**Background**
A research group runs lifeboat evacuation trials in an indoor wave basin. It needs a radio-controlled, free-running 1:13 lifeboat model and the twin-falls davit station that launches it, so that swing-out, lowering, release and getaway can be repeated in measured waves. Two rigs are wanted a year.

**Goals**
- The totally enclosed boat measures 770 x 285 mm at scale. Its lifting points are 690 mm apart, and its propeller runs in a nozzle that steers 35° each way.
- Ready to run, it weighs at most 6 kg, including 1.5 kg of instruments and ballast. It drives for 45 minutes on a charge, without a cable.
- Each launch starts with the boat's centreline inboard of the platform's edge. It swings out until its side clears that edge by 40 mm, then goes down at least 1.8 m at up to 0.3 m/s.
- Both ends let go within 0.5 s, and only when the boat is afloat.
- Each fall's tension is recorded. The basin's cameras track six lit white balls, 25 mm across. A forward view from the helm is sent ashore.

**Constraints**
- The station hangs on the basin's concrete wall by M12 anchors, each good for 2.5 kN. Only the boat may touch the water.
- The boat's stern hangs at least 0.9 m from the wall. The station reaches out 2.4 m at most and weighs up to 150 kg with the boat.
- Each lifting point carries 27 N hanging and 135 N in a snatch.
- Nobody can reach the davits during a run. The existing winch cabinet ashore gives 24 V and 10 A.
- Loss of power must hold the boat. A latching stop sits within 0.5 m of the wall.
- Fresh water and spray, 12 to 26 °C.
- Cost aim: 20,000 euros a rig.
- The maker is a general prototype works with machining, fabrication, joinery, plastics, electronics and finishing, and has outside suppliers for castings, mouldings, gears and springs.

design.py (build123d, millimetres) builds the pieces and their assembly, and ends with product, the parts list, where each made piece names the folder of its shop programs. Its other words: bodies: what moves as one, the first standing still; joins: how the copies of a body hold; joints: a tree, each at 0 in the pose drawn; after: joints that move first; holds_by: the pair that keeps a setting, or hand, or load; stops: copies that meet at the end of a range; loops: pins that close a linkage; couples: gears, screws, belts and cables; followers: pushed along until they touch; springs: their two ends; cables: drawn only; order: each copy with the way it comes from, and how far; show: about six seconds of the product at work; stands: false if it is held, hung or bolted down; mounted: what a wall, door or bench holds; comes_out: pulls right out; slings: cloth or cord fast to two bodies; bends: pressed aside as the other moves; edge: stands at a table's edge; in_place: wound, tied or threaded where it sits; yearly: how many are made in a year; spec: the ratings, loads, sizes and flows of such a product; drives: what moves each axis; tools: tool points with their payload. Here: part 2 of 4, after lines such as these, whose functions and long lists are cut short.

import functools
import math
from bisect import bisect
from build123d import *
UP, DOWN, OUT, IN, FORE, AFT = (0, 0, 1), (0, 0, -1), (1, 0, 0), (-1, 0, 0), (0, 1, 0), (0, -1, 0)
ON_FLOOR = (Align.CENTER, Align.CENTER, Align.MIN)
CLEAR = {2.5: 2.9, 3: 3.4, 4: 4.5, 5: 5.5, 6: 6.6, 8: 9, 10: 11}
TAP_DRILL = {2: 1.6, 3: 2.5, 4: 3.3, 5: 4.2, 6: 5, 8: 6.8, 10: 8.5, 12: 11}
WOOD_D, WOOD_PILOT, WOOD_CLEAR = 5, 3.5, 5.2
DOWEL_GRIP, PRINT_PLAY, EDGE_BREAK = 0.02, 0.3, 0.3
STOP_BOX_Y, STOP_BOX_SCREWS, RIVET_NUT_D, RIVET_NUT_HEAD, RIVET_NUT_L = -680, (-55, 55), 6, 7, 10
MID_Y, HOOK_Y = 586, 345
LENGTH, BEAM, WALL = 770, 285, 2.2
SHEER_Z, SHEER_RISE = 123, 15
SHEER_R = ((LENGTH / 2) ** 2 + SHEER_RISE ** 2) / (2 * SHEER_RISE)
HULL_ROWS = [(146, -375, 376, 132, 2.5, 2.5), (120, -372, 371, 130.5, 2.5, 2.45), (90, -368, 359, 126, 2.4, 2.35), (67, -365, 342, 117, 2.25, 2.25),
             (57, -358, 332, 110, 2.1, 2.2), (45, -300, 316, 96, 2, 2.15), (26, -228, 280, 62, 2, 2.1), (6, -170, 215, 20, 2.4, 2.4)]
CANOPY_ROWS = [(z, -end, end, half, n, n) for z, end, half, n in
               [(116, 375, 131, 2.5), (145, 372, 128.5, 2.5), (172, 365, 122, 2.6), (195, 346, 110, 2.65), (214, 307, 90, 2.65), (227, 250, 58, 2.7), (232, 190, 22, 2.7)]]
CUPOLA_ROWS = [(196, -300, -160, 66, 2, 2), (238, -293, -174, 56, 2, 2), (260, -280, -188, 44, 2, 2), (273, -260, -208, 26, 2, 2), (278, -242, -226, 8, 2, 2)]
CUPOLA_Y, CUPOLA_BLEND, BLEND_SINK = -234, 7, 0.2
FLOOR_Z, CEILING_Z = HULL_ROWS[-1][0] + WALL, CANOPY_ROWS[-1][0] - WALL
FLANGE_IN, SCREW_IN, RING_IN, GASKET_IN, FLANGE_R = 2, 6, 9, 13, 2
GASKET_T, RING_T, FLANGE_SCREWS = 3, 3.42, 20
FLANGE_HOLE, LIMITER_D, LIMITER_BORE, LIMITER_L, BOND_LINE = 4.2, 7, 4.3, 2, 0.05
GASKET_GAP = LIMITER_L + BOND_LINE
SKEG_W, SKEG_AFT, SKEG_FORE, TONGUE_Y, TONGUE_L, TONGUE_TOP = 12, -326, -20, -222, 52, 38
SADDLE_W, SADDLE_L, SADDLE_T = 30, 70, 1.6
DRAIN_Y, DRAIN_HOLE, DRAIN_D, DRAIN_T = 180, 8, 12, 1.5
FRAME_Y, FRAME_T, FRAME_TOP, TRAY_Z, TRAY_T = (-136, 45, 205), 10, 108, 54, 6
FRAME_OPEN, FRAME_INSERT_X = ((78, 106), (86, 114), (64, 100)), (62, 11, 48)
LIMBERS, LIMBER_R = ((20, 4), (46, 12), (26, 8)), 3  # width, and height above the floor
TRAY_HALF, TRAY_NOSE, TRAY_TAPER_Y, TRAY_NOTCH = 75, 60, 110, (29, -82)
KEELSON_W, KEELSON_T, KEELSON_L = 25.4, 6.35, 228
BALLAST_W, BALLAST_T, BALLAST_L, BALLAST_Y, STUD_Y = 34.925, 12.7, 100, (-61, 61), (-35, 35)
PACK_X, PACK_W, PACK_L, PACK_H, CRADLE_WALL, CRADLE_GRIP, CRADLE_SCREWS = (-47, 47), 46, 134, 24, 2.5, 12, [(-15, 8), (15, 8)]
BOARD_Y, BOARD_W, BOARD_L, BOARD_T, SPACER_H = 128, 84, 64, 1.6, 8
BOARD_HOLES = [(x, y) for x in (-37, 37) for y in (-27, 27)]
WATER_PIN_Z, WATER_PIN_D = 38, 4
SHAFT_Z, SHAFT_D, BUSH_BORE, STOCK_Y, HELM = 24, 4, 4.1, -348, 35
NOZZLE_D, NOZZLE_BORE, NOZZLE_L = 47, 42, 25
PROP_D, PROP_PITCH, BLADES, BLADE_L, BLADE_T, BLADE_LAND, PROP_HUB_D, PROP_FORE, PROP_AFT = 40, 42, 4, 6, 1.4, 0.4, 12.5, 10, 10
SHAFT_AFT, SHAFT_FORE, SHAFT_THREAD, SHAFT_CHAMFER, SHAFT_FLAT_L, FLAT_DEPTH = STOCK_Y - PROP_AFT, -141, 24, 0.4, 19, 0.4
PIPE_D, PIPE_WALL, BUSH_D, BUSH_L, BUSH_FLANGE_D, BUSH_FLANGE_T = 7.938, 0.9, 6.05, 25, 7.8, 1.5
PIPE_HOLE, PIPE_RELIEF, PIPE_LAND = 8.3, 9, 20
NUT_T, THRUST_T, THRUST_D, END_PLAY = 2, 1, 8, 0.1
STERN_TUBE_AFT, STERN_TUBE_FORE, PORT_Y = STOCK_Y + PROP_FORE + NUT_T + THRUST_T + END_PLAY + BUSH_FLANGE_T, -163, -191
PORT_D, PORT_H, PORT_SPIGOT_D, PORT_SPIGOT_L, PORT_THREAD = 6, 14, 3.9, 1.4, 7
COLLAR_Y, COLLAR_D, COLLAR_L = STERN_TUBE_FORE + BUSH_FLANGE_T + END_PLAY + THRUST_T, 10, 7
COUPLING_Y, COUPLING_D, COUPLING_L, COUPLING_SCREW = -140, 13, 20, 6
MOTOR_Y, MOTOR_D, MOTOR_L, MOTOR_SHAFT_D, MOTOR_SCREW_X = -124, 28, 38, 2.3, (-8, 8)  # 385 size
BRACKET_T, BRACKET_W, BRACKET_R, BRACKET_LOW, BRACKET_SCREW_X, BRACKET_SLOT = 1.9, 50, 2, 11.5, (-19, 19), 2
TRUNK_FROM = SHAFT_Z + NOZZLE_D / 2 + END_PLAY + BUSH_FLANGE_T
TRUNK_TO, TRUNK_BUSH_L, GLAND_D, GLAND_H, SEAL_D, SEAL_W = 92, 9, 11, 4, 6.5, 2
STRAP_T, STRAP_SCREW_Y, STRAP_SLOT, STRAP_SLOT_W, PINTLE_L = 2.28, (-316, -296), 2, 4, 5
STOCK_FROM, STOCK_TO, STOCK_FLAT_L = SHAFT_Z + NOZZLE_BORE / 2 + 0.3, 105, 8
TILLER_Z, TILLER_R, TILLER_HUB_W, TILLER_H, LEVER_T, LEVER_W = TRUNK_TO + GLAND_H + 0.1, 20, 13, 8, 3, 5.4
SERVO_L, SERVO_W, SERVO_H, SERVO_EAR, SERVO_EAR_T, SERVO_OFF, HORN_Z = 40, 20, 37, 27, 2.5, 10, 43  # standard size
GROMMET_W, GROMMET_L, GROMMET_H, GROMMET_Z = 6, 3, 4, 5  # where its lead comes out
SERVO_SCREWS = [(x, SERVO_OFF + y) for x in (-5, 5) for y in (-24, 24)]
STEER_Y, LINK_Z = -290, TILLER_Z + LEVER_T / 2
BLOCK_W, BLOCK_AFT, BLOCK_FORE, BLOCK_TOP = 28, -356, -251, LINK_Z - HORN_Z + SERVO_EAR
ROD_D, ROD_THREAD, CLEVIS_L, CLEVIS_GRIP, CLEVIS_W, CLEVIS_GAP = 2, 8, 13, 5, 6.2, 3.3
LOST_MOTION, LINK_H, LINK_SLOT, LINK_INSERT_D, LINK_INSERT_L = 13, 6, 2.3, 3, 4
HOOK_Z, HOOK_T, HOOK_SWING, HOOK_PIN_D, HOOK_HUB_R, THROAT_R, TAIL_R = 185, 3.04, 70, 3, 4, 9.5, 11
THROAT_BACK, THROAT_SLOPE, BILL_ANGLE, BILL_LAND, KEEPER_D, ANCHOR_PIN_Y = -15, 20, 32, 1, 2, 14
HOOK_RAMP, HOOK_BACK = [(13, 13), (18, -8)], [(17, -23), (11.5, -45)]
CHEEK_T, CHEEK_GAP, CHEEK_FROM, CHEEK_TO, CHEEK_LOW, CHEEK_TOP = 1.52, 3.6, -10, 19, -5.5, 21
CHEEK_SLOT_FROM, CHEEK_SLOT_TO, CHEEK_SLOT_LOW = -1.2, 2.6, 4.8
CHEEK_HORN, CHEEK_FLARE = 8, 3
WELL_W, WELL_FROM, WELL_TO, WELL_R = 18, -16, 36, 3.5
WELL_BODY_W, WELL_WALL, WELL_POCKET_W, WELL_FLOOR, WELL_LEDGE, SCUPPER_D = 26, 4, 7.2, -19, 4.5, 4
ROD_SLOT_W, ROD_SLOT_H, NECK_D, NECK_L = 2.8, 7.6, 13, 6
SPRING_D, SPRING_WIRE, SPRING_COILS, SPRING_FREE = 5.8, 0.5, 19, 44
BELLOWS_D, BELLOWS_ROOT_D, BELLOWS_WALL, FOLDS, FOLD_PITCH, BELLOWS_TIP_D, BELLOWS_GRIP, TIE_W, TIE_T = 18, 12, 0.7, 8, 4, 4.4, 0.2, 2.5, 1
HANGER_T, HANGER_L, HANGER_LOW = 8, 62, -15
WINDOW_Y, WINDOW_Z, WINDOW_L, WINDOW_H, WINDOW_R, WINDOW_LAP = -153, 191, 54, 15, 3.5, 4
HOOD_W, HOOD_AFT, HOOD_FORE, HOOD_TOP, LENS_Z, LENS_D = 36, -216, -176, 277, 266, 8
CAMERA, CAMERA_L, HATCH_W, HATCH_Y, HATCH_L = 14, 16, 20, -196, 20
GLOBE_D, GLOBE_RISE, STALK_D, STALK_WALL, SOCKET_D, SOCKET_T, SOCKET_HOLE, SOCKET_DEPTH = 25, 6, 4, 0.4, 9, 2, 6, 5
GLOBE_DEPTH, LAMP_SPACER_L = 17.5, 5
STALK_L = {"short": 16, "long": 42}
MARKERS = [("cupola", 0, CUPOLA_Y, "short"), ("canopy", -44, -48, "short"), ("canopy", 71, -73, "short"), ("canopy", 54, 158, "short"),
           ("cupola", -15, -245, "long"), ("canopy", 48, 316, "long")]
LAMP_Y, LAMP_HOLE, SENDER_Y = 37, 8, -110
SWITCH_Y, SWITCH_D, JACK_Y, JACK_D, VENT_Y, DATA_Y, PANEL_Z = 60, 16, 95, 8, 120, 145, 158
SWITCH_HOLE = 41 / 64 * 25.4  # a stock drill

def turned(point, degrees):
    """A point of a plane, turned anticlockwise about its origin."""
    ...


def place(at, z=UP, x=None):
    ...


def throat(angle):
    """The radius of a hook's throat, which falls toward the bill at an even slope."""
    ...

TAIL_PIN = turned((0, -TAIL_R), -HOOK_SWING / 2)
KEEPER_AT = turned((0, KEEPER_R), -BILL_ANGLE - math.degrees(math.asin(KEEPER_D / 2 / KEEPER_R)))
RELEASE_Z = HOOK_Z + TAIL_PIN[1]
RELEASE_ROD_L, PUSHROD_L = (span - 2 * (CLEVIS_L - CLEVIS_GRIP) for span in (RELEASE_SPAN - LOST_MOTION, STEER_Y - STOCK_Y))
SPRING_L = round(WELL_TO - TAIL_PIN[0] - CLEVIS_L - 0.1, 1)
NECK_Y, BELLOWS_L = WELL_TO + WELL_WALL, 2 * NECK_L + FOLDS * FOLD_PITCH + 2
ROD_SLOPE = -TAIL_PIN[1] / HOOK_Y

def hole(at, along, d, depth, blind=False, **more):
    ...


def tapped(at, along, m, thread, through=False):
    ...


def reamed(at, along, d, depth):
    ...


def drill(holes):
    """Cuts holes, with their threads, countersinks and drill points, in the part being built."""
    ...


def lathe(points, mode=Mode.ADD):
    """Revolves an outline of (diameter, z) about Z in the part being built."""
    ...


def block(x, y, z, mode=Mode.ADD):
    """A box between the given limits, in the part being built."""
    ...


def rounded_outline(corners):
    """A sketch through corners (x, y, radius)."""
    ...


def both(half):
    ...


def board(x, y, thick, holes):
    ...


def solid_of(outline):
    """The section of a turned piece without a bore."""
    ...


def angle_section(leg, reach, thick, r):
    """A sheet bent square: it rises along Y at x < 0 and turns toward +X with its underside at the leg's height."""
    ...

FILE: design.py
def make_lead_plug():
    with BuildPart() as part:
        lathe([(0, 0), (8, 0), (13, 6), (13, 26), (8, 34), (0, 34)])
    return part.part


def make_stop_box():
    with BuildPart() as part:
        block(both(20), both(64), (0, 3))
        with BuildSketch():
            RectangleRounded(68, 90, 6)
        extrude(amount=55)
        with Locations(place((-34, 0, 28), IN)):
            Cylinder(13, 18, align=ON_FLOOR)
        drill([hole((0, y, 3), DOWN, CLEAR[4], 3) for y in STOP_BOX_SCREWS])
    return part.part


def make_stop_button():
    with BuildPart() as part:
        lathe([(0, 0), (28, 0), (28, 10), (20, 10), (20, 16), (40, 18), (40, 25), (30, 30), (0, 31)])
    return part.part


# ---- The boat's skin
def plan_point(aft, fore, half, n_aft, n_fore, turn):
    c, s = math.cos(turn), math.sin(turn)
    n = n_fore if s > 0 else n_aft
    k = (abs(c) ** n + abs(s) ** n) ** (-1 / n)
    return half * c * k, (aft + fore) / 2 + (fore - aft) / 2 * s * k


def closed_curve(points):
    return Wire([Edge.make_spline(points, periodic=True, parameters=list(range(len(points) + 1)))])


def waterline(z, *plan):
    return closed_curve([(*plan_point(*plan, math.pi + k * math.pi / 20), z) for k in range(40)])


def faired(rows, count):
    """Rows at even steps on curves that pass through the given ones without overshooting."""
    steps = [math.hypot(b[0] - a[0], b[3] - a[3]) for a, b in zip(rows, rows[1:])]
    rates = [[(v - u) / h for u, v in zip(a, b)] for a, b, h in zip(rows, rows[1:], steps)]
    slopes = [rates[0], *([2 * p * q / (p + q) if p * q > 0 else 0 for p, q in zip(a, b)] for a, b in zip(rates, rates[1:])), rates[-1]]
    out = []
    for i in range(count):
        s, k = i * sum(steps) / (count - 1), 0
        while k < len(steps) - 1 and s > steps[k]:
            s, k = s - steps[k], k + 1
        t, h = s / steps[k], steps[k]
        out.append([(1 + 2 * t) * (1 - t) ** 2 * a + t * (1 - t) ** 2 * h * p + t * t * (3 - 2 * t) * b + t * t * (t - 1) * h * q
                    for a, b, p, q in zip(rows[k], rows[k + 1], slopes[k], slopes[k + 1])])
    return out


def inset(rows, wall):
    """The waterlines of a surface that lies one wall inside the rows."""
    fine, up = faired(rows, 161), math.copysign(1, rows[-1][0] - rows[0][0])
    profiles = []
    for i, side in ((1, -1), (2, 1), (3, 1)):
        line = []
        for k, row in enumerate(fine):
            a, b = fine[max(k - 1, 0)], fine[min(k + 1, 160)]
            lean = math.atan2(side * (a[i] - b[i]), up * (b[0] - a[0]))
            line.append((up * row[0] - wall * math.sin(lean), row[i] - side * wall * math.cos(lean)))
        profiles.append(line)

    def across(line, z):
        k = min(max(bisect([p[0] for p in line], z), 1), 160)
        (z0, v0), (z1, v1) = line[k - 1], line[k]
        return v0 + (v1 - v0) * (z - z0) / (z1 - z0)
    levels = [z for z, _ in profiles[2][:-1:8]] + [up * rows[-1][0] - wall]
    return [(up * z, *(across(line, z) for line in profiles), *row[4:]) for z, row in zip(levels, fine[::8])]


@functools.cache
def skin(name, wall=0.0):
    return Solid.make_loft([waterline(*row) for row in inset({"hull": HULL_ROWS, "canopy": CANOPY_ROWS, "cupola": CUPOLA_ROWS}[name], wall)])


def cupola_blend(wall):
    """A collar that fairs the cupola's foot into the canopy; its edges run out just under the two skins."""
    canopy, cupola, leg = skin("canopy", wall), skin("cupola", wall), CUPOLA_BLEND + wall / 2
    foot = Wire(new_edges(canopy, cupola, combined=canopy + cupola))
    sections = []
    for k in range(48):
        corner = foot @ (k / 48)
        out = Vector(corner.X, corner.Y - CUPOLA_Y).normalized()
        low = meet(canopy, corner + out * leg + (0, 0, 50), DOWN)[0] - (0, 0, BLEND_SINK)
        high = meet(cupola, corner + out * 50 + (0, 0, leg), -out)[0] - out * BLEND_SINK
        sections.append([*(low * (1 - u) ** 2 + corner * 2 * u * (1 - u) + high * u ** 2 for u in (0, 0.25, 0.5, 0.75, 1)), corner - (out + UP) * leg])
    *face, core = (closed_curve(points) for points in zip(*sections))
    return Solid(Shell([*Shell.make_loft(face).faces(), *Shell.make_loft([face[-1], core, face[0]], ruled=True).faces()]))


def roof(wall=0.0):
    return skin("canopy", wall) + skin("cupola", wall) + cupola_blend(wall)


def meet(solid, start, way):
    """The first point of a solid on a line from outside, and its normal there."""
    return min(solid.find_intersection_points(Axis(start, way)), key=lambda hit: (hit[0] - Vector(start)).length)


@functools.cache
def on_skin(name, start, way):
    """The place where a line from outside meets a skin, with Z pointing out of it."""
    point, normal = meet(skin(name), start, way)
    return Plane(point, z_dir=normal if normal.dot(Vector(way)) < 0 else -normal)


def skin_hole(spot, d):
    return hole(spot.origin, -spot.z_dir, d, WALL + 0.5)


def sheer(y, rise=0.0):
    return SHEER_Z + SHEER_R - math.sqrt((SHEER_R - rise) ** 2 - y * y)


def above_sheer(rise):
    """All that lies above the gunwale's curve, raised by so much."""
    with BuildPart() as part:
        with BuildSketch(Plane.YZ):
            with BuildLine():
                reach = LENGTH / 2 + 35
                ThreePointArc((-reach, sheer(reach, rise)), (0, sheer(0, rise)), (reach, sheer(reach, rise)))
                Polyline((reach, sheer(reach, rise)), (reach, 330), (-reach, 330), (-reach, sheer(reach, rise)))
            make_face()
        extrude(amount=BEAM / 2 + 35, both=True)
    return part.part


def gunwale_point(inside, turn):
    """A point of the gunwale's plan, so far inside the band's outer face."""
    plan = (-LENGTH / 2, LENGTH / 2, BEAM / 2, 2.5, 2.5)
    p, a, b = (Vector(plan_point(*plan, turn + step)) for step in (0, -1e-4, 1e-4))
    p += (b - a).normalized().rotate(Axis.Z, 90) * inside
    return p.X, p.Y


def gunwale_line(inside, rise=None):
    """A line round the gunwale in eight lengths: so far above the sheer, or level beneath it."""
    def point(k):
        x, y = gunwale_point(inside, k * math.pi / 24)
        return Vector(x, y, 100 if rise is None else sheer(y, rise))
    return Wire([Edge.make_spline([point(start + k) for k in range(7)], tangents=[(point(k + 0.01) - point(k - 0.01)) * 50 for k in (start, start + 6)],
                                  parameters=list(range(7)), scale=False) for start in range(0, 48, 6)])


def gunwale_plate(low, high, inside=None):
    """A plate that follows the sheer, from the flange's edge inward."""
    plan = Face(gunwale_line(FLANGE_IN), [gunwale_line(inside)] if inside else [])
    return (Solid.extrude(plan, (0, 0, 60)) & above_sheer(low)) - above_sheer(high)


def flange_spots(rise):
    """The places of the flange screws, evenly spaced, square to the flange, with X outward."""
    line, spots = gunwale_line(SCREW_IN), []
    for k in range(FLANGE_SCREWS):
        p, along = line @ ((k + 0.5) / FLANGE_SCREWS), line % ((k + 0.5) / FLANGE_SCREWS)
        normal = Vector(0, -p.Y, SHEER_Z + SHEER_R - sheer(p.Y)).normalized()
        spots.append(Plane(Vector(p.X, p.Y, sheer(p.Y)) + normal * rise, x_dir=along.cross(normal), z_dir=normal))
    return spots


def flange_holes(top):
    """Each screw floats 0.6: 0.2 for the drilling, and the rest for 16 K between ABS and aluminium at the ends."""
    return [hole(spot.origin, -spot.z_dir, FLANGE_HOLE, WALL) for spot in flange_spots(top)]


HULL_RIM, CANOPY_RIM = -GASKET_GAP / 2, GASKET_GAP / 2
RING_TOP = HULL_RIM - WALL


def water_pin_spots():
    return [on_skin("hull", (x, y, WATER_PIN_Z), way) for x, y, way in ((0, 400, AFT), (24, -400, FORE), (200, 0, IN), (-200, 0, OUT))]


def marker_spots():
    return [on_skin(name, (x, y, 400), DOWN) for name, x, y, _ in MARKERS]


def panel_spot(y):
    return on_skin("canopy", (-200, y, PANEL_Z), OUT)


def hull_holes():
    return [*flange_holes(HULL_RIM), *(skin_hole(spot, WATER_PIN_D) for spot in water_pin_spots()), hole((0, STOCK_Y, TRUNK_FROM), UP, PIPE_HOLE, 12),
            hole((0, DRAIN_Y, FLOOR_Z - WALL), UP, DRAIN_HOLE, WALL)]


def canopy_holes():
    return [*flange_holes(CANOPY_RIM + WALL), *(skin_hole(spot, SOCKET_HOLE) for spot in marker_spots()),
            hole((0, LAMP_Y, CEILING_Z + WALL), DOWN, LAMP_HOLE, WALL), skin_hole(panel_spot(SWITCH_Y), SWITCH_HOLE),
            *(skin_hole(panel_spot(y), JACK_D + 0.1) for y in (JACK_Y, VENT_Y, DATA_Y)),
            *(skin_hole(on_skin("canopy", (0, end * LENGTH, HOOK_Z + WELL_FLOOR + SCUPPER_D / 2), (0, -end, 0)), SCUPPER_D) for end in (-1, 1))]


def ring_holes():
    return [tapped(spot.origin, -spot.z_dir, 3, RING_T, True) for spot in flange_spots(RING_TOP)]


def opening(x, y, width, length, r):
    with BuildSketch() as sketch:
        with Locations((x, y)):
            RectangleRounded(width, length, r)
    return sketch.sketch


def tongue_opening(play=0.0):
    return opening(0, TONGUE_Y, SKEG_W + 0.2 - play, TONGUE_L - play, WELL_R)


def well_opening(end):
    return opening(0, end * (HOOK_Y - (WELL_FROM + WELL_TO) / 2), WELL_W, WELL_TO - WELL_FROM, WELL_R)


def camera_opening():
    return opening(0, HATCH_Y, HATCH_W, HATCH_L, WELL_R)


def window_opening(more=0.0):
    return opening(WINDOW_Y, WINDOW_Z, WINDOW_L + 2 * more, WINDOW_H + 2 * more, WINDOW_R + more)


def flange_root(part, rise):
    """The edge where a shell leaves its flange."""
    return part.edges().filter_by(lambda e: all(abs(p.Z - sheer(p.Y, rise)) < 0.02 for p in (e @ 0.2, e @ 0.7))).sort_by(SortBy.LENGTH)[-1]


def make_hull():
    with BuildPart() as part:
        add(skin("hull") - above_sheer(HULL_RIM - 1))
        add(gunwale_plate(HULL_RIM - WALL, HULL_RIM))
        fillet(flange_root(part, HULL_RIM - WALL), FLANGE_R)
        add(skin("hull", WALL), mode=Mode.SUBTRACT)
        extrude(tongue_opening(), amount=TONGUE_TOP + 10, mode=Mode.SUBTRACT)
        drill(hull_holes())
    return part.part


def make_canopy():
    with BuildPart() as part:
        add(roof() & above_sheer(CANOPY_RIM + 1))
        add(gunwale_plate(CANOPY_RIM, CANOPY_RIM + WALL))
        fillet(flange_root(part, CANOPY_RIM + WALL), FLANGE_R)
        add(roof(WALL), mode=Mode.SUBTRACT)
        extrude(Plane.XY.offset(HOOK_Z - 10) * (well_opening(-1) + well_opening(1) + camera_opening()), amount=130, mode=Mode.SUBTRACT)
        extrude(Plane.YZ * window_opening(), amount=BEAM / 2, both=True, mode=Mode.SUBTRACT)
        drill(canopy_holes())
    return part.part


def make_nut_ring():
    with BuildPart() as part:
        add(gunwale_plate(RING_TOP - RING_T, RING_TOP, RING_IN))
        drill(ring_holes())
    return part.part


def gasket_notch():
    """It places a limiter, and is open to the flange's edge."""
    with BuildSketch() as sketch:
        SlotCenterPoint((LIMITER_D / 2, 0), (LIMITER_D, 0), LIMITER_D)
    return sketch.sketch


def make_gasket():
    """Closed-cell foam, squeezed by a third; it seals inboard of the screws."""
    with BuildPart() as part:
        add(gunwale_plate(HULL_RIM, HULL_RIM + GASKET_T, GASKET_IN))
        extrude([(spot * gasket_notch()).face() for spot in flange_spots(0)], amount=GASKET_T, both=True, mode=Mode.SUBTRACT)
    return part.part


def make_limiter():
    """It lies between the two faces that the forming tools make, so the gasket's squeeze is the same however thick the flanges come out.

    Its screw is drawn to 0.15 N m, about 250 N, which presses the ABS with 11 MPa.
    """
    return washer(LIMITER_BORE, LIMITER_D, LIMITER_L)


def make_band():
    """A rubber strip round the edges of the flanges, bonded to the lower side only, so that the canopy lifts out."""
    top, low = CANOPY_RIM + WALL, RING_TOP - RING_T
    outer = [gunwale_line(*p) for p in ((FLANGE_IN, top), (0.9, top - 0.8), (0.2, top - 2.6), (0, (top + low) / 2), (0.2, low + 2.6), (0.9, low + 0.8), (FLANGE_IN, low))]
    inner = [outer[-1], outer[0]]
    with BuildPart() as part:
        add(Solid(Shell([*Shell.make_loft(outer).faces(), *Shell.make_loft(inner, ruled=True).faces()])))
    return part.part


TONGUE_FORE = TONGUE_Y + TONGUE_L / 2
SKEG_BORES = [hole((0, y, SHAFT_Z), way, PIPE_HOLE, PIPE_LAND) for y, way in ((SKEG_AFT, FORE), (TONGUE_FORE, AFT))]


def make_skeg():
    """Its tongue stands up through the hull and carries the stern tube; its saddle laps the slot by 9 all round.

    The tube lies in two drilled lands with 0.18 a side for epoxy; the bore between them is relieved, and is filled as the tube goes in.
    """
    with BuildPart() as part:
        extrude(opening(0, TONGUE_Y, SADDLE_W, SADDLE_L, 8), amount=60)
        add(Pos(0, 0, -SADDLE_T) * skin("hull"), mode=Mode.INTERSECT)
        outline = rounded_outline([(SKEG_AFT, 0, 5), (SKEG_FORE - 60, 0, 200), (SKEG_FORE, 4.5, 0), (SKEG_FORE, 60, 0), (SKEG_AFT, 60, 0)])
        extrude(Plane.YZ * outline, amount=SKEG_W / 2, both=True)
        add(skin("hull"), mode=Mode.SUBTRACT)
        extrude(Plane.XY.offset(5) * tongue_opening(0.4), amount=TONGUE_TOP - 5)
        with Locations(place((0, SKEG_AFT + PIPE_LAND, SHAFT_Z), FORE)):
            Cylinder(PIPE_RELIEF / 2, TONGUE_FORE - SKEG_AFT - 2 * PIPE_LAND, align=ON_FLOOR, mode=Mode.SUBTRACT)
        drill([*SKEG_BORES, *(insert_hole((0, y, 0), UP) for y in STRAP_SCREW_Y)])
    return part.part


DRAIN_OUTLINE = [(DRAIN_HOLE - 0.7, WALL), (DRAIN_HOLE - 0.1, WALL - 0.3), (DRAIN_HOLE - 0.1, 0), (DRAIN_D, 0), (DRAIN_D, -DRAIN_T)]


def make_drain_bush():
    """It ends flush with the floor."""
    with BuildPart() as part:
        lathe([(5, WALL), *DRAIN_OUTLINE, (5, -DRAIN_T)])
    return part.part


def insert_hole(at, along=DOWN):
    """For a heat-set insert M3 x 6."""
    return hole(at, along, 4, 8, True)


def frame(k):
    """The three frames are bonded in together, with the tray screwed on as their jig. A limber hole under each lets the bilge run along the floor, on both sides of the keelson, to the drain."""
    (low, high), (limber_w, limber_h), y = FRAME_OPEN[k], LIMBERS[k], FRAME_Y[k]
    with BuildPart() as part:
        block(both(BEAM / 2), (y - FRAME_T / 2, y + FRAME_T / 2), (0, FRAME_TOP))
        add(skin("hull", WALL), mode=Mode.INTERSECT)
        with BuildSketch(Plane.XZ.offset(-y)):
            Polygon((-low, TRAY_Z), (low, TRAY_Z), (high, TRAY_Z + 30), (high + 4, FRAME_TOP), (-high - 4, FRAME_TOP), (-high, TRAY_Z + 30), align=None)
            if k == 0:
                with Locations((0, SHAFT_Z + 22)):
                    RectangleRounded(26, 60, 8)
            with Locations((0, FLOOR_Z)):
                RectangleRounded(limber_w, 2 * limber_h, LIMBER_R)
            with Locations((-38, 37), (38, 37)):
                Circle(7)
        extrude(amount=FRAME_T, both=True, mode=Mode.SUBTRACT)
        drill([insert_hole((x, y, TRAY_Z)) for x in (*both(FRAME_INSERT_X[k]), *(BRACKET_SCREW_X if k == 0 else ()))])
    return part.part


def make_motor_frame():
    return frame(0)


def make_middle_frame():
    return frame(1)


def make_fore_frame():
    return frame(2)


TRAY_SCREWS = [(x, y) for y, half in zip(FRAME_Y, FRAME_INSERT_X) for x in both(half)]
CRADLE_PLACES = [Location((x, end * PACK_L / 2, TRAY_Z + TRAY_T), (0, 0, 90 - 90 * end)) for x in PACK_X for end in (-1, 1)]
CRADLE_SCREW_AT = [tuple((at * Pos(*p)).position)[:2] for at in CRADLE_PLACES for p in CRADLE_SCREWS]
TRAY_HOLES = [*(hole((*p, TRAY_T), DOWN, CLEAR[3], TRAY_T) for p in TRAY_SCREWS),
              *(tapped((*p, TRAY_T), DOWN, 3, TRAY_T, True) for p in CRADLE_SCREW_AT + [(x, BOARD_Y + y) for x, y in BOARD_HOLES])]
KEELSON_HOLES = [tapped((0, at + y, KEELSON_T), DOWN, 5, KEELSON_T, True) for at in BALLAST_Y for y in STUD_Y]
BALLAST_HOLES = [hole((0, y, BALLAST_T), DOWN, CLEAR[5], BALLAST_T) for y in STUD_Y]


def make_tray():
    aft, fore, (notch, notch_y) = FRAME_Y[0] - 7, FRAME_Y[2] + 7, TRAY_NOTCH
    half = [(notch, notch_y, 6), (notch, aft, 3), (TRAY_HALF, aft, 5), (TRAY_HALF, TRAY_TAPER_Y, 50), (TRAY_NOSE, fore, 5)]
    with BuildPart() as part:
        extrude(rounded_outline(half + [(-x, y, r) for x, y, r in half[::-1]]), amount=TRAY_T)
        drill(TRAY_HOLES)
    return part.part


def make_keelson():
    return board(both(KEELSON_W / 2), both(KEELSON_L / 2), KEELSON_T, KEELSON_HOLES)


def make_ballast():
    return board(both(BALLAST_W / 2), both(BALLAST_L / 2), BALLAST_T, BALLAST_HOLES)


CRADLE_FOOT_T = 4


def make_cradle():
    with BuildPart() as part:
        block(both(PACK_W / 2 + CRADLE_WALL), (-CRADLE_GRIP, CRADLE_WALL), (0, PACK_H + CRADLE_WALL))
        block(both(PACK_W / 2 + CRADLE_WALL), (0, 13), (0, CRADLE_FOOT_T))
        block(both(PACK_W / 2 + PRINT_PLAY), (-CRADLE_GRIP, PRINT_PLAY), (0, PACK_H), Mode.SUBTRACT)
        block(both(8), (0, CRADLE_WALL), (8, PACK_H - 4), Mode.SUBTRACT)
        drill([hole((*p, CRADLE_FOOT_T), DOWN, CLEAR[3], CRADLE_FOOT_T) for p in CRADLE_SCREWS])
    return part.part


def make_interlock_board():
    with BuildPart() as part:
        with BuildSketch():
            Rectangle(BOARD_W, BOARD_L)
            with Locations(*BOARD_HOLES):
                Circle(1.6, mode=Mode.SUBTRACT)
        extrude(amount=BOARD_T)
    return part.part


WATER_PIN_OUTLINE = [(WATER_PIN_D - 0.65, 0), (WATER_PIN_D - 0.05, -0.3), (WATER_PIN_D - 0.05, -WALL - 0.2), (6, -WALL - 0.2), (6, -4), (3, -4), (3, -10)]


def make_water_pin():
    with BuildPart() as part:
        lathe(solid_of(WATER_PIN_OUTLINE))
    return part.part


# ---- Propeller drive and steering
def pipe(d, wall, length, holes=()):
    with BuildPart() as part:
        with BuildSketch():
            Circle(d / 2)
            Circle(d / 2 - wall, mode=Mode.SUBTRACT)
        extrude(amount=length)
        if holes:
            drill(holes)
    return part.part


STERN_TUBE_L, TRUNK_L = STERN_TUBE_FORE - STERN_TUBE_AFT, TRUNK_TO - TRUNK_FROM
STERN_TUBE_HOLES = [hole((0, -PIPE_D / 2, PORT_Y - STERN_TUBE_AFT), FORE, 4, 2)]


def make_stern_tube():
    return pipe(PIPE_D, PIPE_WALL, STERN_TUBE_L, STERN_TUBE_HOLES)


def make_trunk():
    return pipe(PIPE_D, PIPE_WALL, TRUNK_L)


def bush_outline(length, flange_d=BUSH_FLANGE_D, flange_t=BUSH_FLANGE_T):
    return [(flange_d, flange_t), (flange_d, 0), (BUSH_D, 0), (BUSH_D, flange_t + 0.3 - length), (BUSH_D - 0.6, flange_t - length)]


def bush(length, flange_d=BUSH_FLANGE_D, flange_t=BUSH_FLANGE_T, seal=False):
    with BuildPart() as part:
        lathe([(BUSH_BORE, flange_t), *bush_outline(length, flange_d, flange_t), (BUSH_BORE, flange_t - length)])
        if seal:
            with Locations((0, 0, flange_t - SEAL_W)):
                Cylinder(SEAL_D / 2, SEAL_W, align=ON_FLOOR, mode=Mode.SUBTRACT)
    return part.part


def make_stern_bush():
    return bush(BUSH_L)


def make_trunk_bush():
    return bush(TRUNK_BUSH_L)


def make_trunk_gland():
    return bush(TRUNK_BUSH_L + GLAND_H, GLAND_D, GLAND_H, True)


def make_grease_port():
    with BuildPart() as part:
        lathe([(0, PORT_H), (PORT_D, PORT_H), (PORT_D, 0), (PORT_SPIGOT_D, 0), (PORT_SPIGOT_D, -PORT_SPIGOT_L), (0, -PORT_SPIGOT_L)])
        drill([hole((0, 0, PORT_H), DOWN, TAP_DRILL[3], PORT_H + PORT_SPIGOT_L), tapped((0, 0, PORT_H), DOWN, 3, PORT_THREAD)])
    return part.part


def flatted_rod(length, flat):
    with BuildPart() as part:
        Cylinder(SHAFT_D / 2, length, align=ON_FLOOR)
        chamfer(part.edges().filter_by(GeomType.CIRCLE), SHAFT_CHAMFER)
        block(both(SHAFT_D), (-SHAFT_D, FLAT_DEPTH - SHAFT_D / 2), (length - flat, length), Mode.SUBTRACT)
    return part.part


SHAFT_L, STOCK_L = SHAFT_FORE - SHAFT_AFT, STOCK_TO - STOCK_FROM
COLLAR_HOLES = [tapped((0, -COLLAR_D / 2, COLLAR_L / 2), FORE, 3, (COLLAR_D - SHAFT_D) / 2 + 0.8, True)]


def make_shaft():
    return flatted_rod(SHAFT_L, SHAFT_FLAT_L)


def make_stock():
    return flatted_rod(STOCK_L, STOCK_FLAT_L)


def make_collar():
    return pipe(COLLAR_D, (COLLAR_D - BUSH_BORE) / 2, COLLAR_L, COLLAR_HOLES)


def make_thrust_washer():
    return pipe(THRUST_D, (THRUST_D - BUSH_BORE) / 2, THRUST_T)

PROP_HUB = [(PROP_HUB_D - 4, PROP_FORE), (PROP_HUB_D, PROP_FORE - 2), (PROP_HUB_D, 3 - PROP_AFT), (PROP_HUB_D - 5, -PROP_AFT)]
BLADE_HALF = 180 * (BLADE_L + BLADE_T - 2 * BLADE_LAND) / PROP_PITCH


def make_propeller():
    """Left-handed, so that running ahead tightens it, with wide blades of constant pitch for the nozzle."""
    thick, twist = 360 * BLADE_T / PROP_PITCH, 360 * BLADE_L / PROP_PITCH

    def sector(start, angle, z, inner, outer):
        return Face.revolve(Edge.make_line((*turned((inner, 0), start), z), (*turned((outer, 0), start), z)), angle, Axis.Z)
    root = sector((twist - thick) / 2, thick, -BLADE_L / 2, PROP_HUB_D / 2 - 1, PROP_D / 2 + 1)
    blade = Solid.extrude_linear_with_rotation(root, (0, 0, 0), (0, 0, BLADE_L), -twist)
    blade &= Solid.extrude(sector(-BLADE_HALF, 2 * BLADE_HALF, -BLADE_L, 2, PROP_D / 2), (0, 0, 2 * BLADE_L))
    with BuildPart() as part:
        lathe([(SHAFT_D, PROP_FORE), *PROP_HUB, (SHAFT_D, -PROP_AFT)])
        add([blade.rotate(Axis.Z, 45 + k * 360 / BLADES) for k in range(BLADES)])
    return part.part


NOZZLE_HOLES = [hole((0, -NOZZLE_D / 2, 0), FORE, BUSH_BORE, NOZZLE_D)]
STRAP_HOLES = [reamed((0, 0, STRAP_T), DOWN, BUSH_BORE, STRAP_T)]
# The foil, from the trailing edge: outside forward to the nose, then inside
NOZZLE_OUTSIDE = [(NOZZLE_D - 2.6, -NOZZLE_L / 2), (NOZZLE_D, -3), (NOZZLE_D, NOZZLE_L / 2 - 0.6), (NOZZLE_D - 1.2, NOZZLE_L / 2)]
NOZZLE_INSIDE = [(NOZZLE_BORE + 2.4, NOZZLE_L / 2), (NOZZLE_BORE + 0.8, NOZZLE_L / 2 - 2), (NOZZLE_BORE, NOZZLE_L / 2 - 6), (NOZZLE_BORE, -NOZZLE_L / 2)]


def make_nozzle():
    """One hole through both walls keeps the stock and the pintle in line."""
    with BuildPart() as part:
        lathe(NOZZLE_OUTSIDE + NOZZLE_INSIDE)
        drill(NOZZLE_HOLES)
    return part.part


def make_pintle():
    return rod(PINTLE_L, SHAFT_D)


def make_heel_strap():
    """Screwed under the skeg, it bears the nozzle's pintle and takes the knocks from below.

    Its slots let the pintle's hole move 1.5 fore and aft and 2 to each side: it finds its place as the nozzle is swung, and the screws are tightened then.
    """
    reach = STRAP_SCREW_Y[-1] - STOCK_Y + STRAP_SLOT / 2
    with BuildPart() as part:
        with BuildSketch():
            SlotCenterPoint((0, reach / 2), (0, reach), SKEG_W)
            with Locations(*((0, y - STOCK_Y) for y in STRAP_SCREW_Y)):
                SlotCenterToCenter(STRAP_SLOT, STRAP_SLOT_W, rotation=90, mode=Mode.SUBTRACT)
        extrude(amount=STRAP_T)
        drill(STRAP_HOLES)
    return part.part


TILLER_BORES = [reamed((0, 0, TILLER_H), DOWN, BUSH_BORE, TILLER_H), reamed((TILLER_R, 0, LEVER_T), DOWN, ROD_D + 0.1, LEVER_T)]
TILLER_THREADS = [tapped((0, TILLER_HUB_W / 2, TILLER_H / 2 + 0.5), AFT, 3, (TILLER_HUB_W - SHAFT_D) / 2 + 0.8, True)]


def tiller_hub():
    return opening(0, 0, TILLER_HUB_W, TILLER_HUB_W, 2)


def tiller_outline():
    with BuildSketch() as sketch:
        add(tiller_hub())
        SlotCenterPoint((TILLER_R / 2, 0), (TILLER_R, 0), LEVER_W)
        fillet(sketch.vertices().filter_by(lambda v: abs(v.X - TILLER_HUB_W / 2) + abs(abs(v.Y) - LEVER_W / 2) < 0.01), 1.7)
    return sketch.sketch


def make_tiller():
    with BuildPart() as part:
        extrude(tiller_outline(), amount=LEVER_T)
        extrude(tiller_hub(), amount=TILLER_H)
        drill(TILLER_BORES + TILLER_THREADS)
    return part.part


BLOCK_BORES = [hole((0, STOCK_Y, BLOCK_TOP), DOWN, PIPE_HOLE, BLOCK_TOP - TRUNK_FROM)]


def make_stern_block():
    """The servo slides in from the side, with its lead in a recess of the aft wall. The trunk's bore is drilled, and the trunk through the hull places the block."""
    servo_aft, floor = STEER_Y + SERVO_OFF - SERVO_L / 2, BLOCK_TOP - SERVO_EAR - 1
    with BuildPart() as part:
        block(both(BLOCK_W / 2), (BLOCK_AFT, BLOCK_FORE), (20, BLOCK_TOP))
        add(skin("hull", WALL), mode=Mode.INTERSECT)
        block(both(BLOCK_W), (STOCK_Y + 9, STEER_Y - 20), (64, BLOCK_TOP), Mode.SUBTRACT)
        block(both(BLOCK_W), (servo_aft - PRINT_PLAY, servo_aft + SERVO_L + PRINT_PLAY), (floor, BLOCK_TOP), Mode.SUBTRACT)
        block(both(BLOCK_W), (servo_aft - 2 * GROMMET_L, servo_aft), (floor, floor + 2 * GROMMET_Z + 2), Mode.SUBTRACT)
        drill([*BLOCK_BORES, *(insert_hole((x, STEER_Y + y, BLOCK_TOP)) for x, y in SERVO_SCREWS)])
    return part.part


BRACKET_LEG, BRACKET_REACH, BRACKET_WAIST = TRAY_Z - BRACKET_LOW, MOTOR_Y - BRACKET_T - FRAME_Y[0] + FRAME_T / 2, 13
BRACKET_SCREW_Y = FRAME_Y[0] - MOTOR_Y


def motor_slots():
    with BuildSketch() as slots:
        for x, width in ((0, 10.2), *((x, CLEAR[2.5]) for x in MOTOR_SCREW_X)):
            with Locations((x, SHAFT_Z)):
                SlotCenterToCenter(BRACKET_SLOT, width, rotation=90)
    return slots.sketch


def frame_slots(y):
    with BuildSketch() as slots:
        with Locations(*((x, y) for x in BRACKET_SCREW_X)):
            SlotCenterToCenter(BRACKET_SLOT, CLEAR[3])
    return slots.sketch


def make_motor_bracket():
    """Its slots let the motor move 1 each way, up and across: it is lined up on the propeller shaft before the screws are tightened."""
    with BuildPart() as part:
        extrude(Plane((0, 0, BRACKET_LOW), x_dir=AFT, z_dir=IN) * Pos(BRACKET_T, 0) * angle_section(BRACKET_LEG, BRACKET_REACH, BRACKET_T, BRACKET_R), amount=BRACKET_W / 2, both=True)
        with BuildSketch(Plane.XZ):
            for side in (-1, 1):
                Polygon((side * BRACKET_WAIST, BRACKET_LOW), (side * BRACKET_W / 2, BRACKET_LOW), (side * BRACKET_W / 2, SHAFT_Z + 10), align=None)
        extrude(amount=BRACKET_T, both=True, mode=Mode.SUBTRACT)
        extrude(Plane.XZ * motor_slots(), amount=BRACKET_T, mode=Mode.SUBTRACT)
        extrude(Plane.XY.offset(TRAY_Z) * frame_slots(BRACKET_SCREW_Y), amount=BRACKET_T, mode=Mode.SUBTRACT)
    return part.part


def make_motor():
    with BuildPart() as part:
        lathe([(0, 2.5), (10, 2.5), (10, 0), (MOTOR_D - 1, 0), (MOTOR_D, -0.5), (MOTOR_D, -MOTOR_L), (10, -MOTOR_L), (10, -MOTOR_L - 3), (0, -MOTOR_L - 3)])
        for side in (-1, 1):
            block((side * 9 - 1.5, side * 9 + 1.5), both(0.3), (-MOTOR_L - 5, -MOTOR_L))
        lathe([(0, 3), (MOTOR_SHAFT_D + 0.05, 3), (MOTOR_SHAFT_D + 0.05, -20), (0, -20)], Mode.SUBTRACT)
        drill([hole((x, 0, 0), DOWN, 2.5, 4.5, True) for x in MOTOR_SCREW_X])
    return part.part


def make_motor_shaft():
    with BuildPart() as part:
        lathe([(0, -19.9), (MOTOR_SHAFT_D, -19.9), (MOTOR_SHAFT_D, 15), (0, 15)])
    return part.part


COUPLING_HOLES = [hole((0, -COUPLING_D / 2, -COUPLING_SCREW), FORE, 3, COUPLING_D / 2 - 0.6), hole((COUPLING_D / 2, 0, COUPLING_SCREW), IN, 3, COUPLING_D / 2 - 0.6)]


def make_coupling():
    with BuildPart() as part:
        half, small, large = COUPLING_L / 2, MOTOR_SHAFT_D + 0.02, SHAFT_D + 0.02
        lathe([(large, -half), (COUPLING_D, -half), (COUPLING_D, -2.5), (10, -1.5), (COUPLING_D - 1, 0), (10, 1.5), (COUPLING_D, 2.5), (COUPLING_D, half), (small, half), (small, 0), (large, 0)])
        drill(COUPLING_HOLES)
    return part.part


def make_servo():
    """Its origin is on the output's axis, at the horn."""
    with BuildPart() as part:
        with BuildSketch(Plane.XY.offset(-HORN_Z)):
            with Locations((0, SERVO_OFF)):
                RectangleRounded(SERVO_W, SERVO_L, 1.5)
        extrude(amount=SERVO_H)
        block(both(SERVO_W / 2 - 1), (SERVO_OFF - 27.5, SERVO_OFF + 27.5), (SERVO_EAR - HORN_Z, SERVO_EAR + SERVO_EAR_T - HORN_Z))
        with Locations((0, SERVO_OFF - (SERVO_L + GROMMET_L) / 2, GROMMET_Z - HORN_Z)):
            Box(GROMMET_W, GROMMET_L, GROMMET_H)
        lathe([(0, -10), (13, -10), (13, -4), (0, -4)])
        lathe([(0, -14), (5.85, -14), (5.85, 0), (0, 0)], Mode.SUBTRACT)
        drill([hole((*p, SERVO_EAR + SERVO_EAR_T - HORN_Z), DOWN, CLEAR[3], SERVO_EAR_T) for p in SERVO_SCREWS])
    return part.part


def horn(bore, *pins):
    with BuildPart() as part:
        with BuildSketch():
            Circle(4.5)
            for x, y in pins:
                SlotCenterPoint((x / 2, y / 2), (x, y), LEVER_W)
            with Locations(*pins):
                Circle(bore / 2, mode=Mode.SUBTRACT)
        extrude(amount=LEVER_T / 2, both=True)
        lathe([(0, -13.9), (5.8, -13.9), (5.8, 0), (0, 0)])
    return part.part


def make_steering_horn():
    return horn(ROD_D + 0.1, (TILLER_R, 0))


def make_release_horn():
    """Its two holes leave room for the compound that holds their pins."""
    return horn(ROD_D + 0.1, *((end * TAIL_PIN[1], end * TAIL_PIN[0]) for end in (-1, 1)))


def make_clevis():
    """Its pin lies along X and its rod along Z. Its eyes, 1.6 as sold, are opened and reamed in line to grip the pin."""
    with BuildPart() as part:
        with BuildSketch(Plane.YZ):
            Circle(LEVER_W / 2)
            Rectangle(LEVER_W, CLEVIS_L, align=(Align.CENTER, Align.MIN))
        extrude(amount=CLEVIS_W / 2, both=True)
        block(both(CLEVIS_GAP / 2), both(LEVER_W), (-LEVER_W, 7), Mode.SUBTRACT)
        drill([hole((-CLEVIS_W / 2, 0, 0), OUT, ROD_D - DOWEL_GRIP, CLEVIS_W), hole((0, 0, CLEVIS_L), DOWN, ROD_D, CLEVIS_L - 7)])
    return part.part


LINK_L = CLEVIS_L + LOST_MOTION


def make_slotted_link():
    """The horn's pin lies at the end of its slot and only pulls, so each hook can be opened by itself, and only its spring shuts it."""
    with BuildPart() as part:
        with BuildSketch(Plane.YZ):
            Circle(LINK_H / 2)
            Rectangle(LINK_H, LINK_L, align=(Align.CENTER, Align.MIN))
            with Locations((0, (LOST_MOTION + LINK_SLOT - ROD_D - 0.1) / 2)):
                SlotCenterToCenter(LOST_MOTION, LINK_SLOT, rotation=90, mode=Mode.SUBTRACT)
        extrude(amount=CLEVIS_W / 2, both=True)
        block(both(LEVER_T / 2 + PRINT_PLAY), both(LINK_H), (-LINK_H, LINK_L - CLEVIS_GRIP - 1), Mode.SUBTRACT)
        drill([hole((0, 0, LINK_L), DOWN, LINK_INSERT_D, CLEVIS_GRIP + 1)])
    return part.part


def rod(length, d=ROD_D):
    with BuildPart() as part:
        Cylinder(d / 2, length, align=ON_FLOOR)
    return part.part


def make_pushrod():
    return rod(PUSHROD_L)


def make_release_rod():
    return rod(RELEASE_ROD_L)


# ---- Release gear
HOOK_HOLES = [reamed((0, 0, HOOK_T), DOWN, HOOK_PIN_D + 0.1, HOOK_T), reamed((*TAIL_PIN, HOOK_T), DOWN, ROD_D + 0.1, HOOK_T)]
CHEEK_HOLES = [*(reamed((y, 0, CHEEK_T), DOWN, HOOK_PIN_D + 0.1, CHEEK_T) for y in (0, ANCHOR_PIN_Y)), reamed((*KEEPER_AT, CHEEK_T), DOWN, KEEPER_D + 0.1, CHEEK_T)]


def make_hook():
    """The throat is undercut by more than its angle of friction, so the load locks the hook against the keeper pin and shuts it again after a knock: to open, it must lift the boat 1.8.

    With 27 N on each hook the servo needs 0.45 to 0.6 N m for that tenth of a second. A ring that is pushed down the ramp turns the empty hook aside and snaps in.
    """
    def at(r, angle):
        return turned((0, r), -angle)
    inside = [at(throat(angle), angle) for angle in (THROAT_BACK, (THROAT_BACK + BILL_ANGLE) / 2, BILL_ANGLE)]
    bill, ramp, back = at(throat(BILL_ANGLE) + BILL_LAND, BILL_ANGLE), *([at(*p) for p in points] for points in (HOOK_RAMP, HOOK_BACK))
    with BuildPart() as part:
        with BuildSketch() as outline:
            with BuildLine():
                ThreePointArc(*inside)
                Line(inside[-1], bill)
                ThreePointArc(bill, *ramp)
                Polyline(ramp[-1], *back, at(HOOK_HUB_R + 1.5, -120), at(2, THROAT_BACK), inside[0])
            make_face()
            fillet([outline.vertices().sort_by_distance((*p, 0))[0] for p in back], 2)
            Circle(HOOK_HUB_R)
            SlotCenterPoint((TAIL_PIN[0] / 2, TAIL_PIN[1] / 2), TAIL_PIN, LEVER_W)
        extrude(amount=HOOK_T, dir=UP)
        drill(HOOK_HOLES)
    return part.part


def make_cheek():
    """The pair stands 2 proud of the shut hook all round, so that no finger reaches it; without power it is levered back with a screwdriver. The slot flares to take the ring,
    and lets it lie over fore or aft on a slack fall."""
    inboard, outboard = ([(y + flare, CHEEK_TOP, 1), (y, CHEEK_TOP - CHEEK_FLARE, 2), (y, CHEEK_SLOT_LOW, 0.8)]
                         for y, flare in ((CHEEK_SLOT_TO, CHEEK_FLARE), (CHEEK_SLOT_FROM, -CHEEK_FLARE)))
    with BuildPart() as part:
        extrude(rounded_outline([(CHEEK_FROM, CHEEK_LOW, 2), (CHEEK_TO, CHEEK_LOW, 2), (CHEEK_TO, 4, 2), (CHEEK_HORN + 2, 12, 2), (CHEEK_HORN, CHEEK_TOP, 2),
                                 *inboard, *outboard[::-1], (CHEEK_FROM, CHEEK_TOP, 4)]), amount=CHEEK_T)
        drill(CHEEK_HOLES)
    return part.part


WELL_HOLES = [reamed((-WELL_BODY_W / 2, y, 0), OUT, HOOK_PIN_D + 0.1, WELL_BODY_W) for y in (0, ANCHOR_PIN_Y)]


def make_hook_well():
    """The backing block under each slot of the canopy: a watertight pocket that carries the hook. Its floor lies 5 under the rod's slot, and runs out to a scupper in the canopy."""
    with BuildPart() as part:
        block(both(WELL_BODY_W / 2), (2 * WELL_FROM, NECK_Y), (WELL_FLOOR - WELL_WALL, 60))
        add(Pos(0, HOOK_Y, -HOOK_Z) * skin("canopy", WALL), mode=Mode.INTERSECT)
        with Locations(place((0, NECK_Y, TAIL_PIN[1]), FORE)):
            Cylinder(NECK_D / 2, NECK_L, align=ON_FLOOR)
        chamfer(part.edges().group_by(Axis.Y)[-1], 0.5)
        extrude(Pos(0, HOOK_Y, WELL_LEDGE) * well_opening(-1), amount=60, mode=Mode.SUBTRACT)
        block(both(WELL_POCKET_W / 2), (2 * WELL_FROM, WELL_TO), (WELL_FLOOR, 60), Mode.SUBTRACT)
        with BuildSketch(Plane.XZ.offset(-WELL_TO)):
            with Locations((0, TAIL_PIN[1] - 1)):
                SlotOverall(ROD_SLOT_H, ROD_SLOT_W, rotation=90)
        extrude(amount=-WELL_WALL - NECK_L, mode=Mode.SUBTRACT)
        drill(WELL_HOLES)
    return part.part


def make_hook_spring():
    """It shuts the hook with 2.9 N, and gives 5.3 N with the hook open: 350 to 640 MPa in its coils. The rod and the walls of the well guide it."""
    return pipe(SPRING_D, SPRING_WIRE, SPRING_L)


def rod_rise(z):
    """How far a release rod lies off the axis of its well's neck, so far along the bellows."""
    return ROD_SLOPE * (NECK_Y + z - TAIL_PIN[0])


def make_bellows():
    """It is stretched on to the well's neck and on to the rod, tied at both ends, and fitted 6 short of its free length: the stroke of 12.6 draws its folds from 32 to 45 of their 58."""
    cuff, tip = NECK_D - BELLOWS_GRIP + 2 * BELLOWS_WALL, BELLOWS_L - NECK_L
    folds = [((BELLOWS_D, BELLOWS_ROOT_D)[k % 2], NECK_L + (k + 1) * FOLD_PITCH / 2) for k in range(2 * FOLDS)]
    outside = [(cuff, 0), (cuff, NECK_L), *folds, (BELLOWS_TIP_D, tip), (BELLOWS_TIP_D, BELLOWS_L)]
    inside = [(NECK_D - BELLOWS_GRIP, 0), (NECK_D - BELLOWS_GRIP, NECK_L), *((d - 3 * BELLOWS_WALL, z) for d, z in folds[:-1]), (BELLOWS_ROOT_D - 3 * BELLOWS_WALL, folds[-1][1] - 0.5),
              (ROD_D - BELLOWS_GRIP, tip - 0.5), (ROD_D - BELLOWS_GRIP, BELLOWS_L)]
    with BuildPart() as part:
        for side, mode in ((outside, Mode.ADD), (inside, Mode.SUBTRACT)):
            add(Solid.make_loft([Wire.make_circle(d / 2, Plane((0, -rod_rise(z) * min(max(z - NECK_L, 0) / (tip - NECK_L), 1), z))) for d, z in side], ruled=True), mode=mode)
    return part.part


def cable_tie(d):
    with BuildPart() as part:
        add(pipe(d + 2 * TIE_T, TIE_T, TIE_W))
        block((d / 2 + TIE_T / 2, d / 2 + 4), both(2), (-0.75, TIE_W + 0.75))
    return part.part


HANGER_FACE = SERVO_EAR - HORN_Z


def make_servo_hanger():
    """It is open below, so that the servo slides up into it with its lead."""
    top, ends = CEILING_Z - RELEASE_Z, (SERVO_OFF - HANGER_L / 2, SERVO_OFF + HANGER_L / 2)
    with BuildPart() as part:
        block((HANGER_FACE - HANGER_T, HANGER_FACE), ends, (HANGER_LOW, top - 2))
        block((HANGER_FACE - 4, 14), (ends[0], LAMP_Y - LAMP_HOLE), (top - 5, top))
        with BuildSketch(Plane.XZ.offset(-SERVO_OFF)):
            Polygon((HANGER_FACE, top - 30), (10, top - 5), (HANGER_FACE, top - 5), align=None)
        extrude(amount=2, both=True)
        block((HANGER_FACE - HANGER_T, HANGER_FACE), (SERVO_OFF - SERVO_L / 2 - 0.3, SERVO_OFF + SERVO_L / 2 + 0.3), (HANGER_LOW, SERVO_W / 2 + 0.3), Mode.SUBTRACT)
        drill([hole((HANGER_FACE, y, z), IN, 4, HANGER_T) for z, y in SERVO_SCREWS])
    return part.part


# ---- Canopy fittings
def make_starboard_window():
    """It fills its opening flush, and is bonded behind the canopy by a rim."""
    with BuildPart() as part:
        extrude(Plane.YZ * window_opening(WINDOW_LAP), amount=BEAM / 2)
        add(skin("canopy"), mode=Mode.INTERSECT)
        add(Pos(-2, 0, 0) * skin("canopy", WALL), mode=Mode.SUBTRACT)
        rim = Solid.extrude((Plane.YZ * (window_opening(WINDOW_LAP + 1) - window_opening(-0.1))).face(), (BEAM / 2, 0, 0))
        add(rim - skin("canopy", WALL), mode=Mode.SUBTRACT)
    return part.part


def make_port_window():
    with BuildPart() as part:
        add(mirror(make_starboard_window(), Plane.YZ, mode=Mode.PRIVATE))
    return part.part


HOOD_WALL = 3


def make_camera_hood():
    with BuildPart() as part:
        extrude(Plane.XY.offset(LENS_Z - 22) * opening(0, (HOOD_AFT + HOOD_FORE) / 2, HOOD_W, HOOD_FORE - HOOD_AFT, 3), amount=HOOD_TOP - LENS_Z + 22)
        add(skin("cupola"), mode=Mode.SUBTRACT)
        block(both(CAMERA / 2 + 0.2), (HOOD_AFT, HOOD_FORE - HOOD_WALL), (LENS_Z - CAMERA / 2 - 0.2, LENS_Z + CAMERA / 2 + 0.2), Mode.SUBTRACT)
        drill([hole((0, HOOD_FORE, LENS_Z), AFT, LENS_D + PRINT_PLAY, HOOD_WALL)])
    return part.part


def make_camera():
    with BuildPart() as part:
        block(both(CAMERA / 2), both(CAMERA / 2), (-CAMERA_L, 0))
        Cylinder(LENS_D / 2, HOOD_WALL + 1, align=ON_FLOOR)
    return part.part


SOCKET_OUTLINE = [(SOCKET_D - 2, SOCKET_T), (SOCKET_D, SOCKET_T - 1), (SOCKET_D, 0), (SOCKET_HOLE - 0.1, 0), (SOCKET_HOLE - 0.1, 0.4 - SOCKET_DEPTH), (SOCKET_HOLE - 0.9, -SOCKET_DEPTH)]


def make_marker_socket():
    with BuildPart() as part:
        lathe([(STALK_D + 0.1, SOCKET_T), *SOCKET_OUTLINE, (STALK_D + 0.1, -SOCKET_DEPTH)])
    return part.part


def make_short_stalk():
    return pipe(STALK_D, STALK_WALL, STALK_L["short"])


def make_long_stalk():
    return pipe(STALK_D, STALK_WALL, STALK_L["long"])


def make_lamp_spacer():
    """It keeps the lamp's legs and their solder joints out of the steel stalk."""
    return pipe(STALK_D, STALK_WALL, LAMP_SPACER_L)


def make_globe():
    with BuildPart() as part:
        Sphere(GLOBE_D / 2)
        drill([hole((0, 0, -GLOBE_D / 2), UP, STALK_D + 0.1, GLOBE_DEPTH, True)])
    return part.part


def make_roof_lamp():
    with BuildPart() as part:
        lathe([(0, -12), (LAMP_HOLE - 0.1, -12), (LAMP_HOLE - 0.1, 0), (11, 0), (11, 1.5), (8, 3), (6, 3), (5, 5.5), (0, 6.5)])
    return part.part


def make_switch():
    with BuildPart() as part:
        lathe([(0, -30), (14, -30), (14, -12), (SWITCH_D, -12), (SWITCH_D, 0), (18, 0), (18, 1), (16, 2), (12, 2), (12, 2.5), (0, 2.5)])
    return part.part


def make_jack():
    with BuildPart() as part:
        lathe([(0, -13), (6.5, -13), (6.5, -8), (JACK_D, -8), (JACK_D, 0), (11, 0), (11, 4), (9, 5), (0, 5)])
    return part.part


def make_aerial():
    """It radiates from its upper half, above the waterline."""
    with BuildPart() as part:
        lathe([(0, 0), (14, 0), (14, 6), (5, 9), (5, 74), (4, 75), (0, 75)])
    return part.part


def make_vent():
    with BuildPart() as part:
        lathe([(3, -7), (JACK_D, -7), (JACK_D, 0), (12, 0), (12, 3), (10, 4), (0, 4), (0, 1), (3, 1)])
    return part.part


def case(width, length, height, r=2):
    """A bought unit in a plain case."""
    with BuildPart() as part:
        with BuildSketch():
            RectangleRounded(width, length, r)
        extrude(amount=height)
        chamfer(part.edges().group_by(Axis.Z)[-1], 0.8)
    return part.part


def make_battery():
    with BuildPart() as part:
        with BuildSketch(Plane.XZ):
            RectangleRounded(PACK_W, PACK_H, 11, align=(Align.CENTER, Align.MIN))
        extrude(amount=PACK_L / 2, both=True)
    return part.part


def make_speed_controller():
    with BuildPart() as part:
        add(case(32, 36, 12))
        with Locations((0, 0, 12)), GridLocations(4, 0, 6, 1):
            Box(1.5, 28, 7, align=ON_FLOOR)
    return part.part


# ---- Standard parts
def hexagon(flats, z, height, mode=Mode.ADD):
    with BuildSketch(Plane.XY.offset(z)) as sketch:
        RegularPolygon(flats / 2, 6, major_radius=False)
    extrude(sketch.sketch, amount=height, mode=mode)


def shank(d, length):
    return [(0, -length), (0.8 * d, -length), (d, 0.1 * d - length)]


def cap_screw(d, length):
    head, key = {2.5: (4.5, 2), 3: (5.5, 2.5), 4: (7, 3), 5: (8.5, 4), 6: (10, 5)}[d]
    with BuildPart() as part:
        lathe([*shank(d, length), (d, 0), (head, 0), (head, 0.9 * d), (head - 0.2 * d, d), (0, d)])
        hexagon(key, 0.45 * d, d, Mode.SUBTRACT)
    return part.part


def button_screw(d, length):
    with BuildPart() as part:
        lathe([*shank(d, length), (d, 0), (1.9 * d, 0), (1.9 * d, 0.1 * d), (1.5 * d, 0.37 * d), (0.9 * d, 0.55 * d), (0, 0.55 * d)])
        hexagon({3: 2, 4: 2.5, 5: 3}[d], 0.2 * d, d, Mode.SUBTRACT)
    return part.part


def flanged_screw(d, length):
    """ISO 7380-2."""
    with BuildPart() as part:
        lathe([*shank(d, length), (d, 0), (2.3 * d, 0), (2.3 * d, 0.2 * d), (1.7 * d, 0.2 * d), (1.4 * d, 0.42 * d), (0.9 * d, 0.55 * d), (0, 0.55 * d)])
        hexagon(2, 0.2 * d, d, Mode.SUBTRACT)
    return part.part


def sunk_screw(d, length):
    with BuildPart() as part:
        lathe([*shank(d, length), (d, -0.62 * d), (2.24 * d, 0), (0, 0)])
        hexagon({3: 2, 4: 2.5, 6: 4}[d], -0.44 * d, d, Mode.SUBTRACT)
    return part.part


def set_screw(d, length):
    with BuildPart() as part:
        lathe([*shank(d, length), (d, 0), (0, 0)])
        hexagon(d / 2, -0.39 * length, length, Mode.SUBTRACT)
    return part.part


def hex_bolt(d, length):
    with BuildPart() as part:
        lathe([*shank(d, length), (d, 0), (0, 0)])
        hexagon({8: 13, 10: 16}[d], 0, {8: 5.3, 10: 6.4}[d])
    return part.part


def wood_screw(length):
    with BuildPart() as part:
        lathe([(0, -length), (0.4, -length), (WOOD_D, 6 - length), (WOOD_D, -WOOD_D / 2), (2 * WOOD_D, 0), (0, 0)])
        for turn in (0, 90):
            Box(5, 1, 4, rotation=(0, 0, turn), mode=Mode.SUBTRACT)
    return part.part


def threaded_rod(d, length):
    with BuildPart() as part:
        lathe([*shank(d, length), (d, 0), (0, 0)])
    return part.part


def nut(d, flats, height):
    with BuildPart() as part:
        hexagon(flats, 0, height)
        Hole(d / 2)
    return part.part


def washer(bore, outside, thick):
    return pipe(outside, (outside - bore) / 2, thick)


def dowel(d, length):
    with BuildPart() as part:
        lathe([(0, 0), (0.8 * d, 0), (d, 0.1 * d), (d, length - 0.1 * d), (0.8 * d, length), (0, length)])
    return part.part


def make_insert(d=3, outside=4, length=6):
    with BuildPart() as part:
        lathe([(d, 0), (outside, 0), (outside, -length), (d, -length)])
    return part.part


def make_rivet_nut():
    with BuildPart() as part:
        lathe([(4, 0), (RIVET_NUT_HEAD, 0), (RIVET_NUT_D, (RIVET_NUT_D - RIVET_NUT_HEAD) / 2), (RIVET_NUT_D, -RIVET_NUT_L), (4, -RIVET_NUT_L)])
    return part.part


def make_spacer():
    with BuildPart() as part:
        hexagon(5.5, 0, SPACER_H)
        lathe([*shank(3, 6), (3, 0), (0, 0)])
        drill([hole((0, 0, SPACER_H), DOWN, 3, 5.5, True)])
    return part.part


def make_o_ring():
    with BuildPart() as part:
        Torus((SHAFT_D + 1.5) / 2, 0.75)
    return part.part


def make_led():
    with BuildPart() as part:
        lathe([(0, 0), (3.8, 0), (3.8, 1), (3, 1), (3, 3.7), (2, 4.8), (0, 5.2)])
        block(both(1.5), both(0.25), (-4, 0))
    return part.part


# ---- Places
def at_holes(frames, holes, lift=0.0):
    """Where a screw stands in each of the holes, on each copy of their piece."""
    return [f * place(Vector(h["at"]) - Vector(h["along"]) * lift, -Vector(h["along"])) for f in frames for h in holes]


def along_y(y, z=0.0, x=0.0):
    """A turned piece with its axis along Y; its own -Y points up."""
    return place((x, y, z), FORE, OUT)
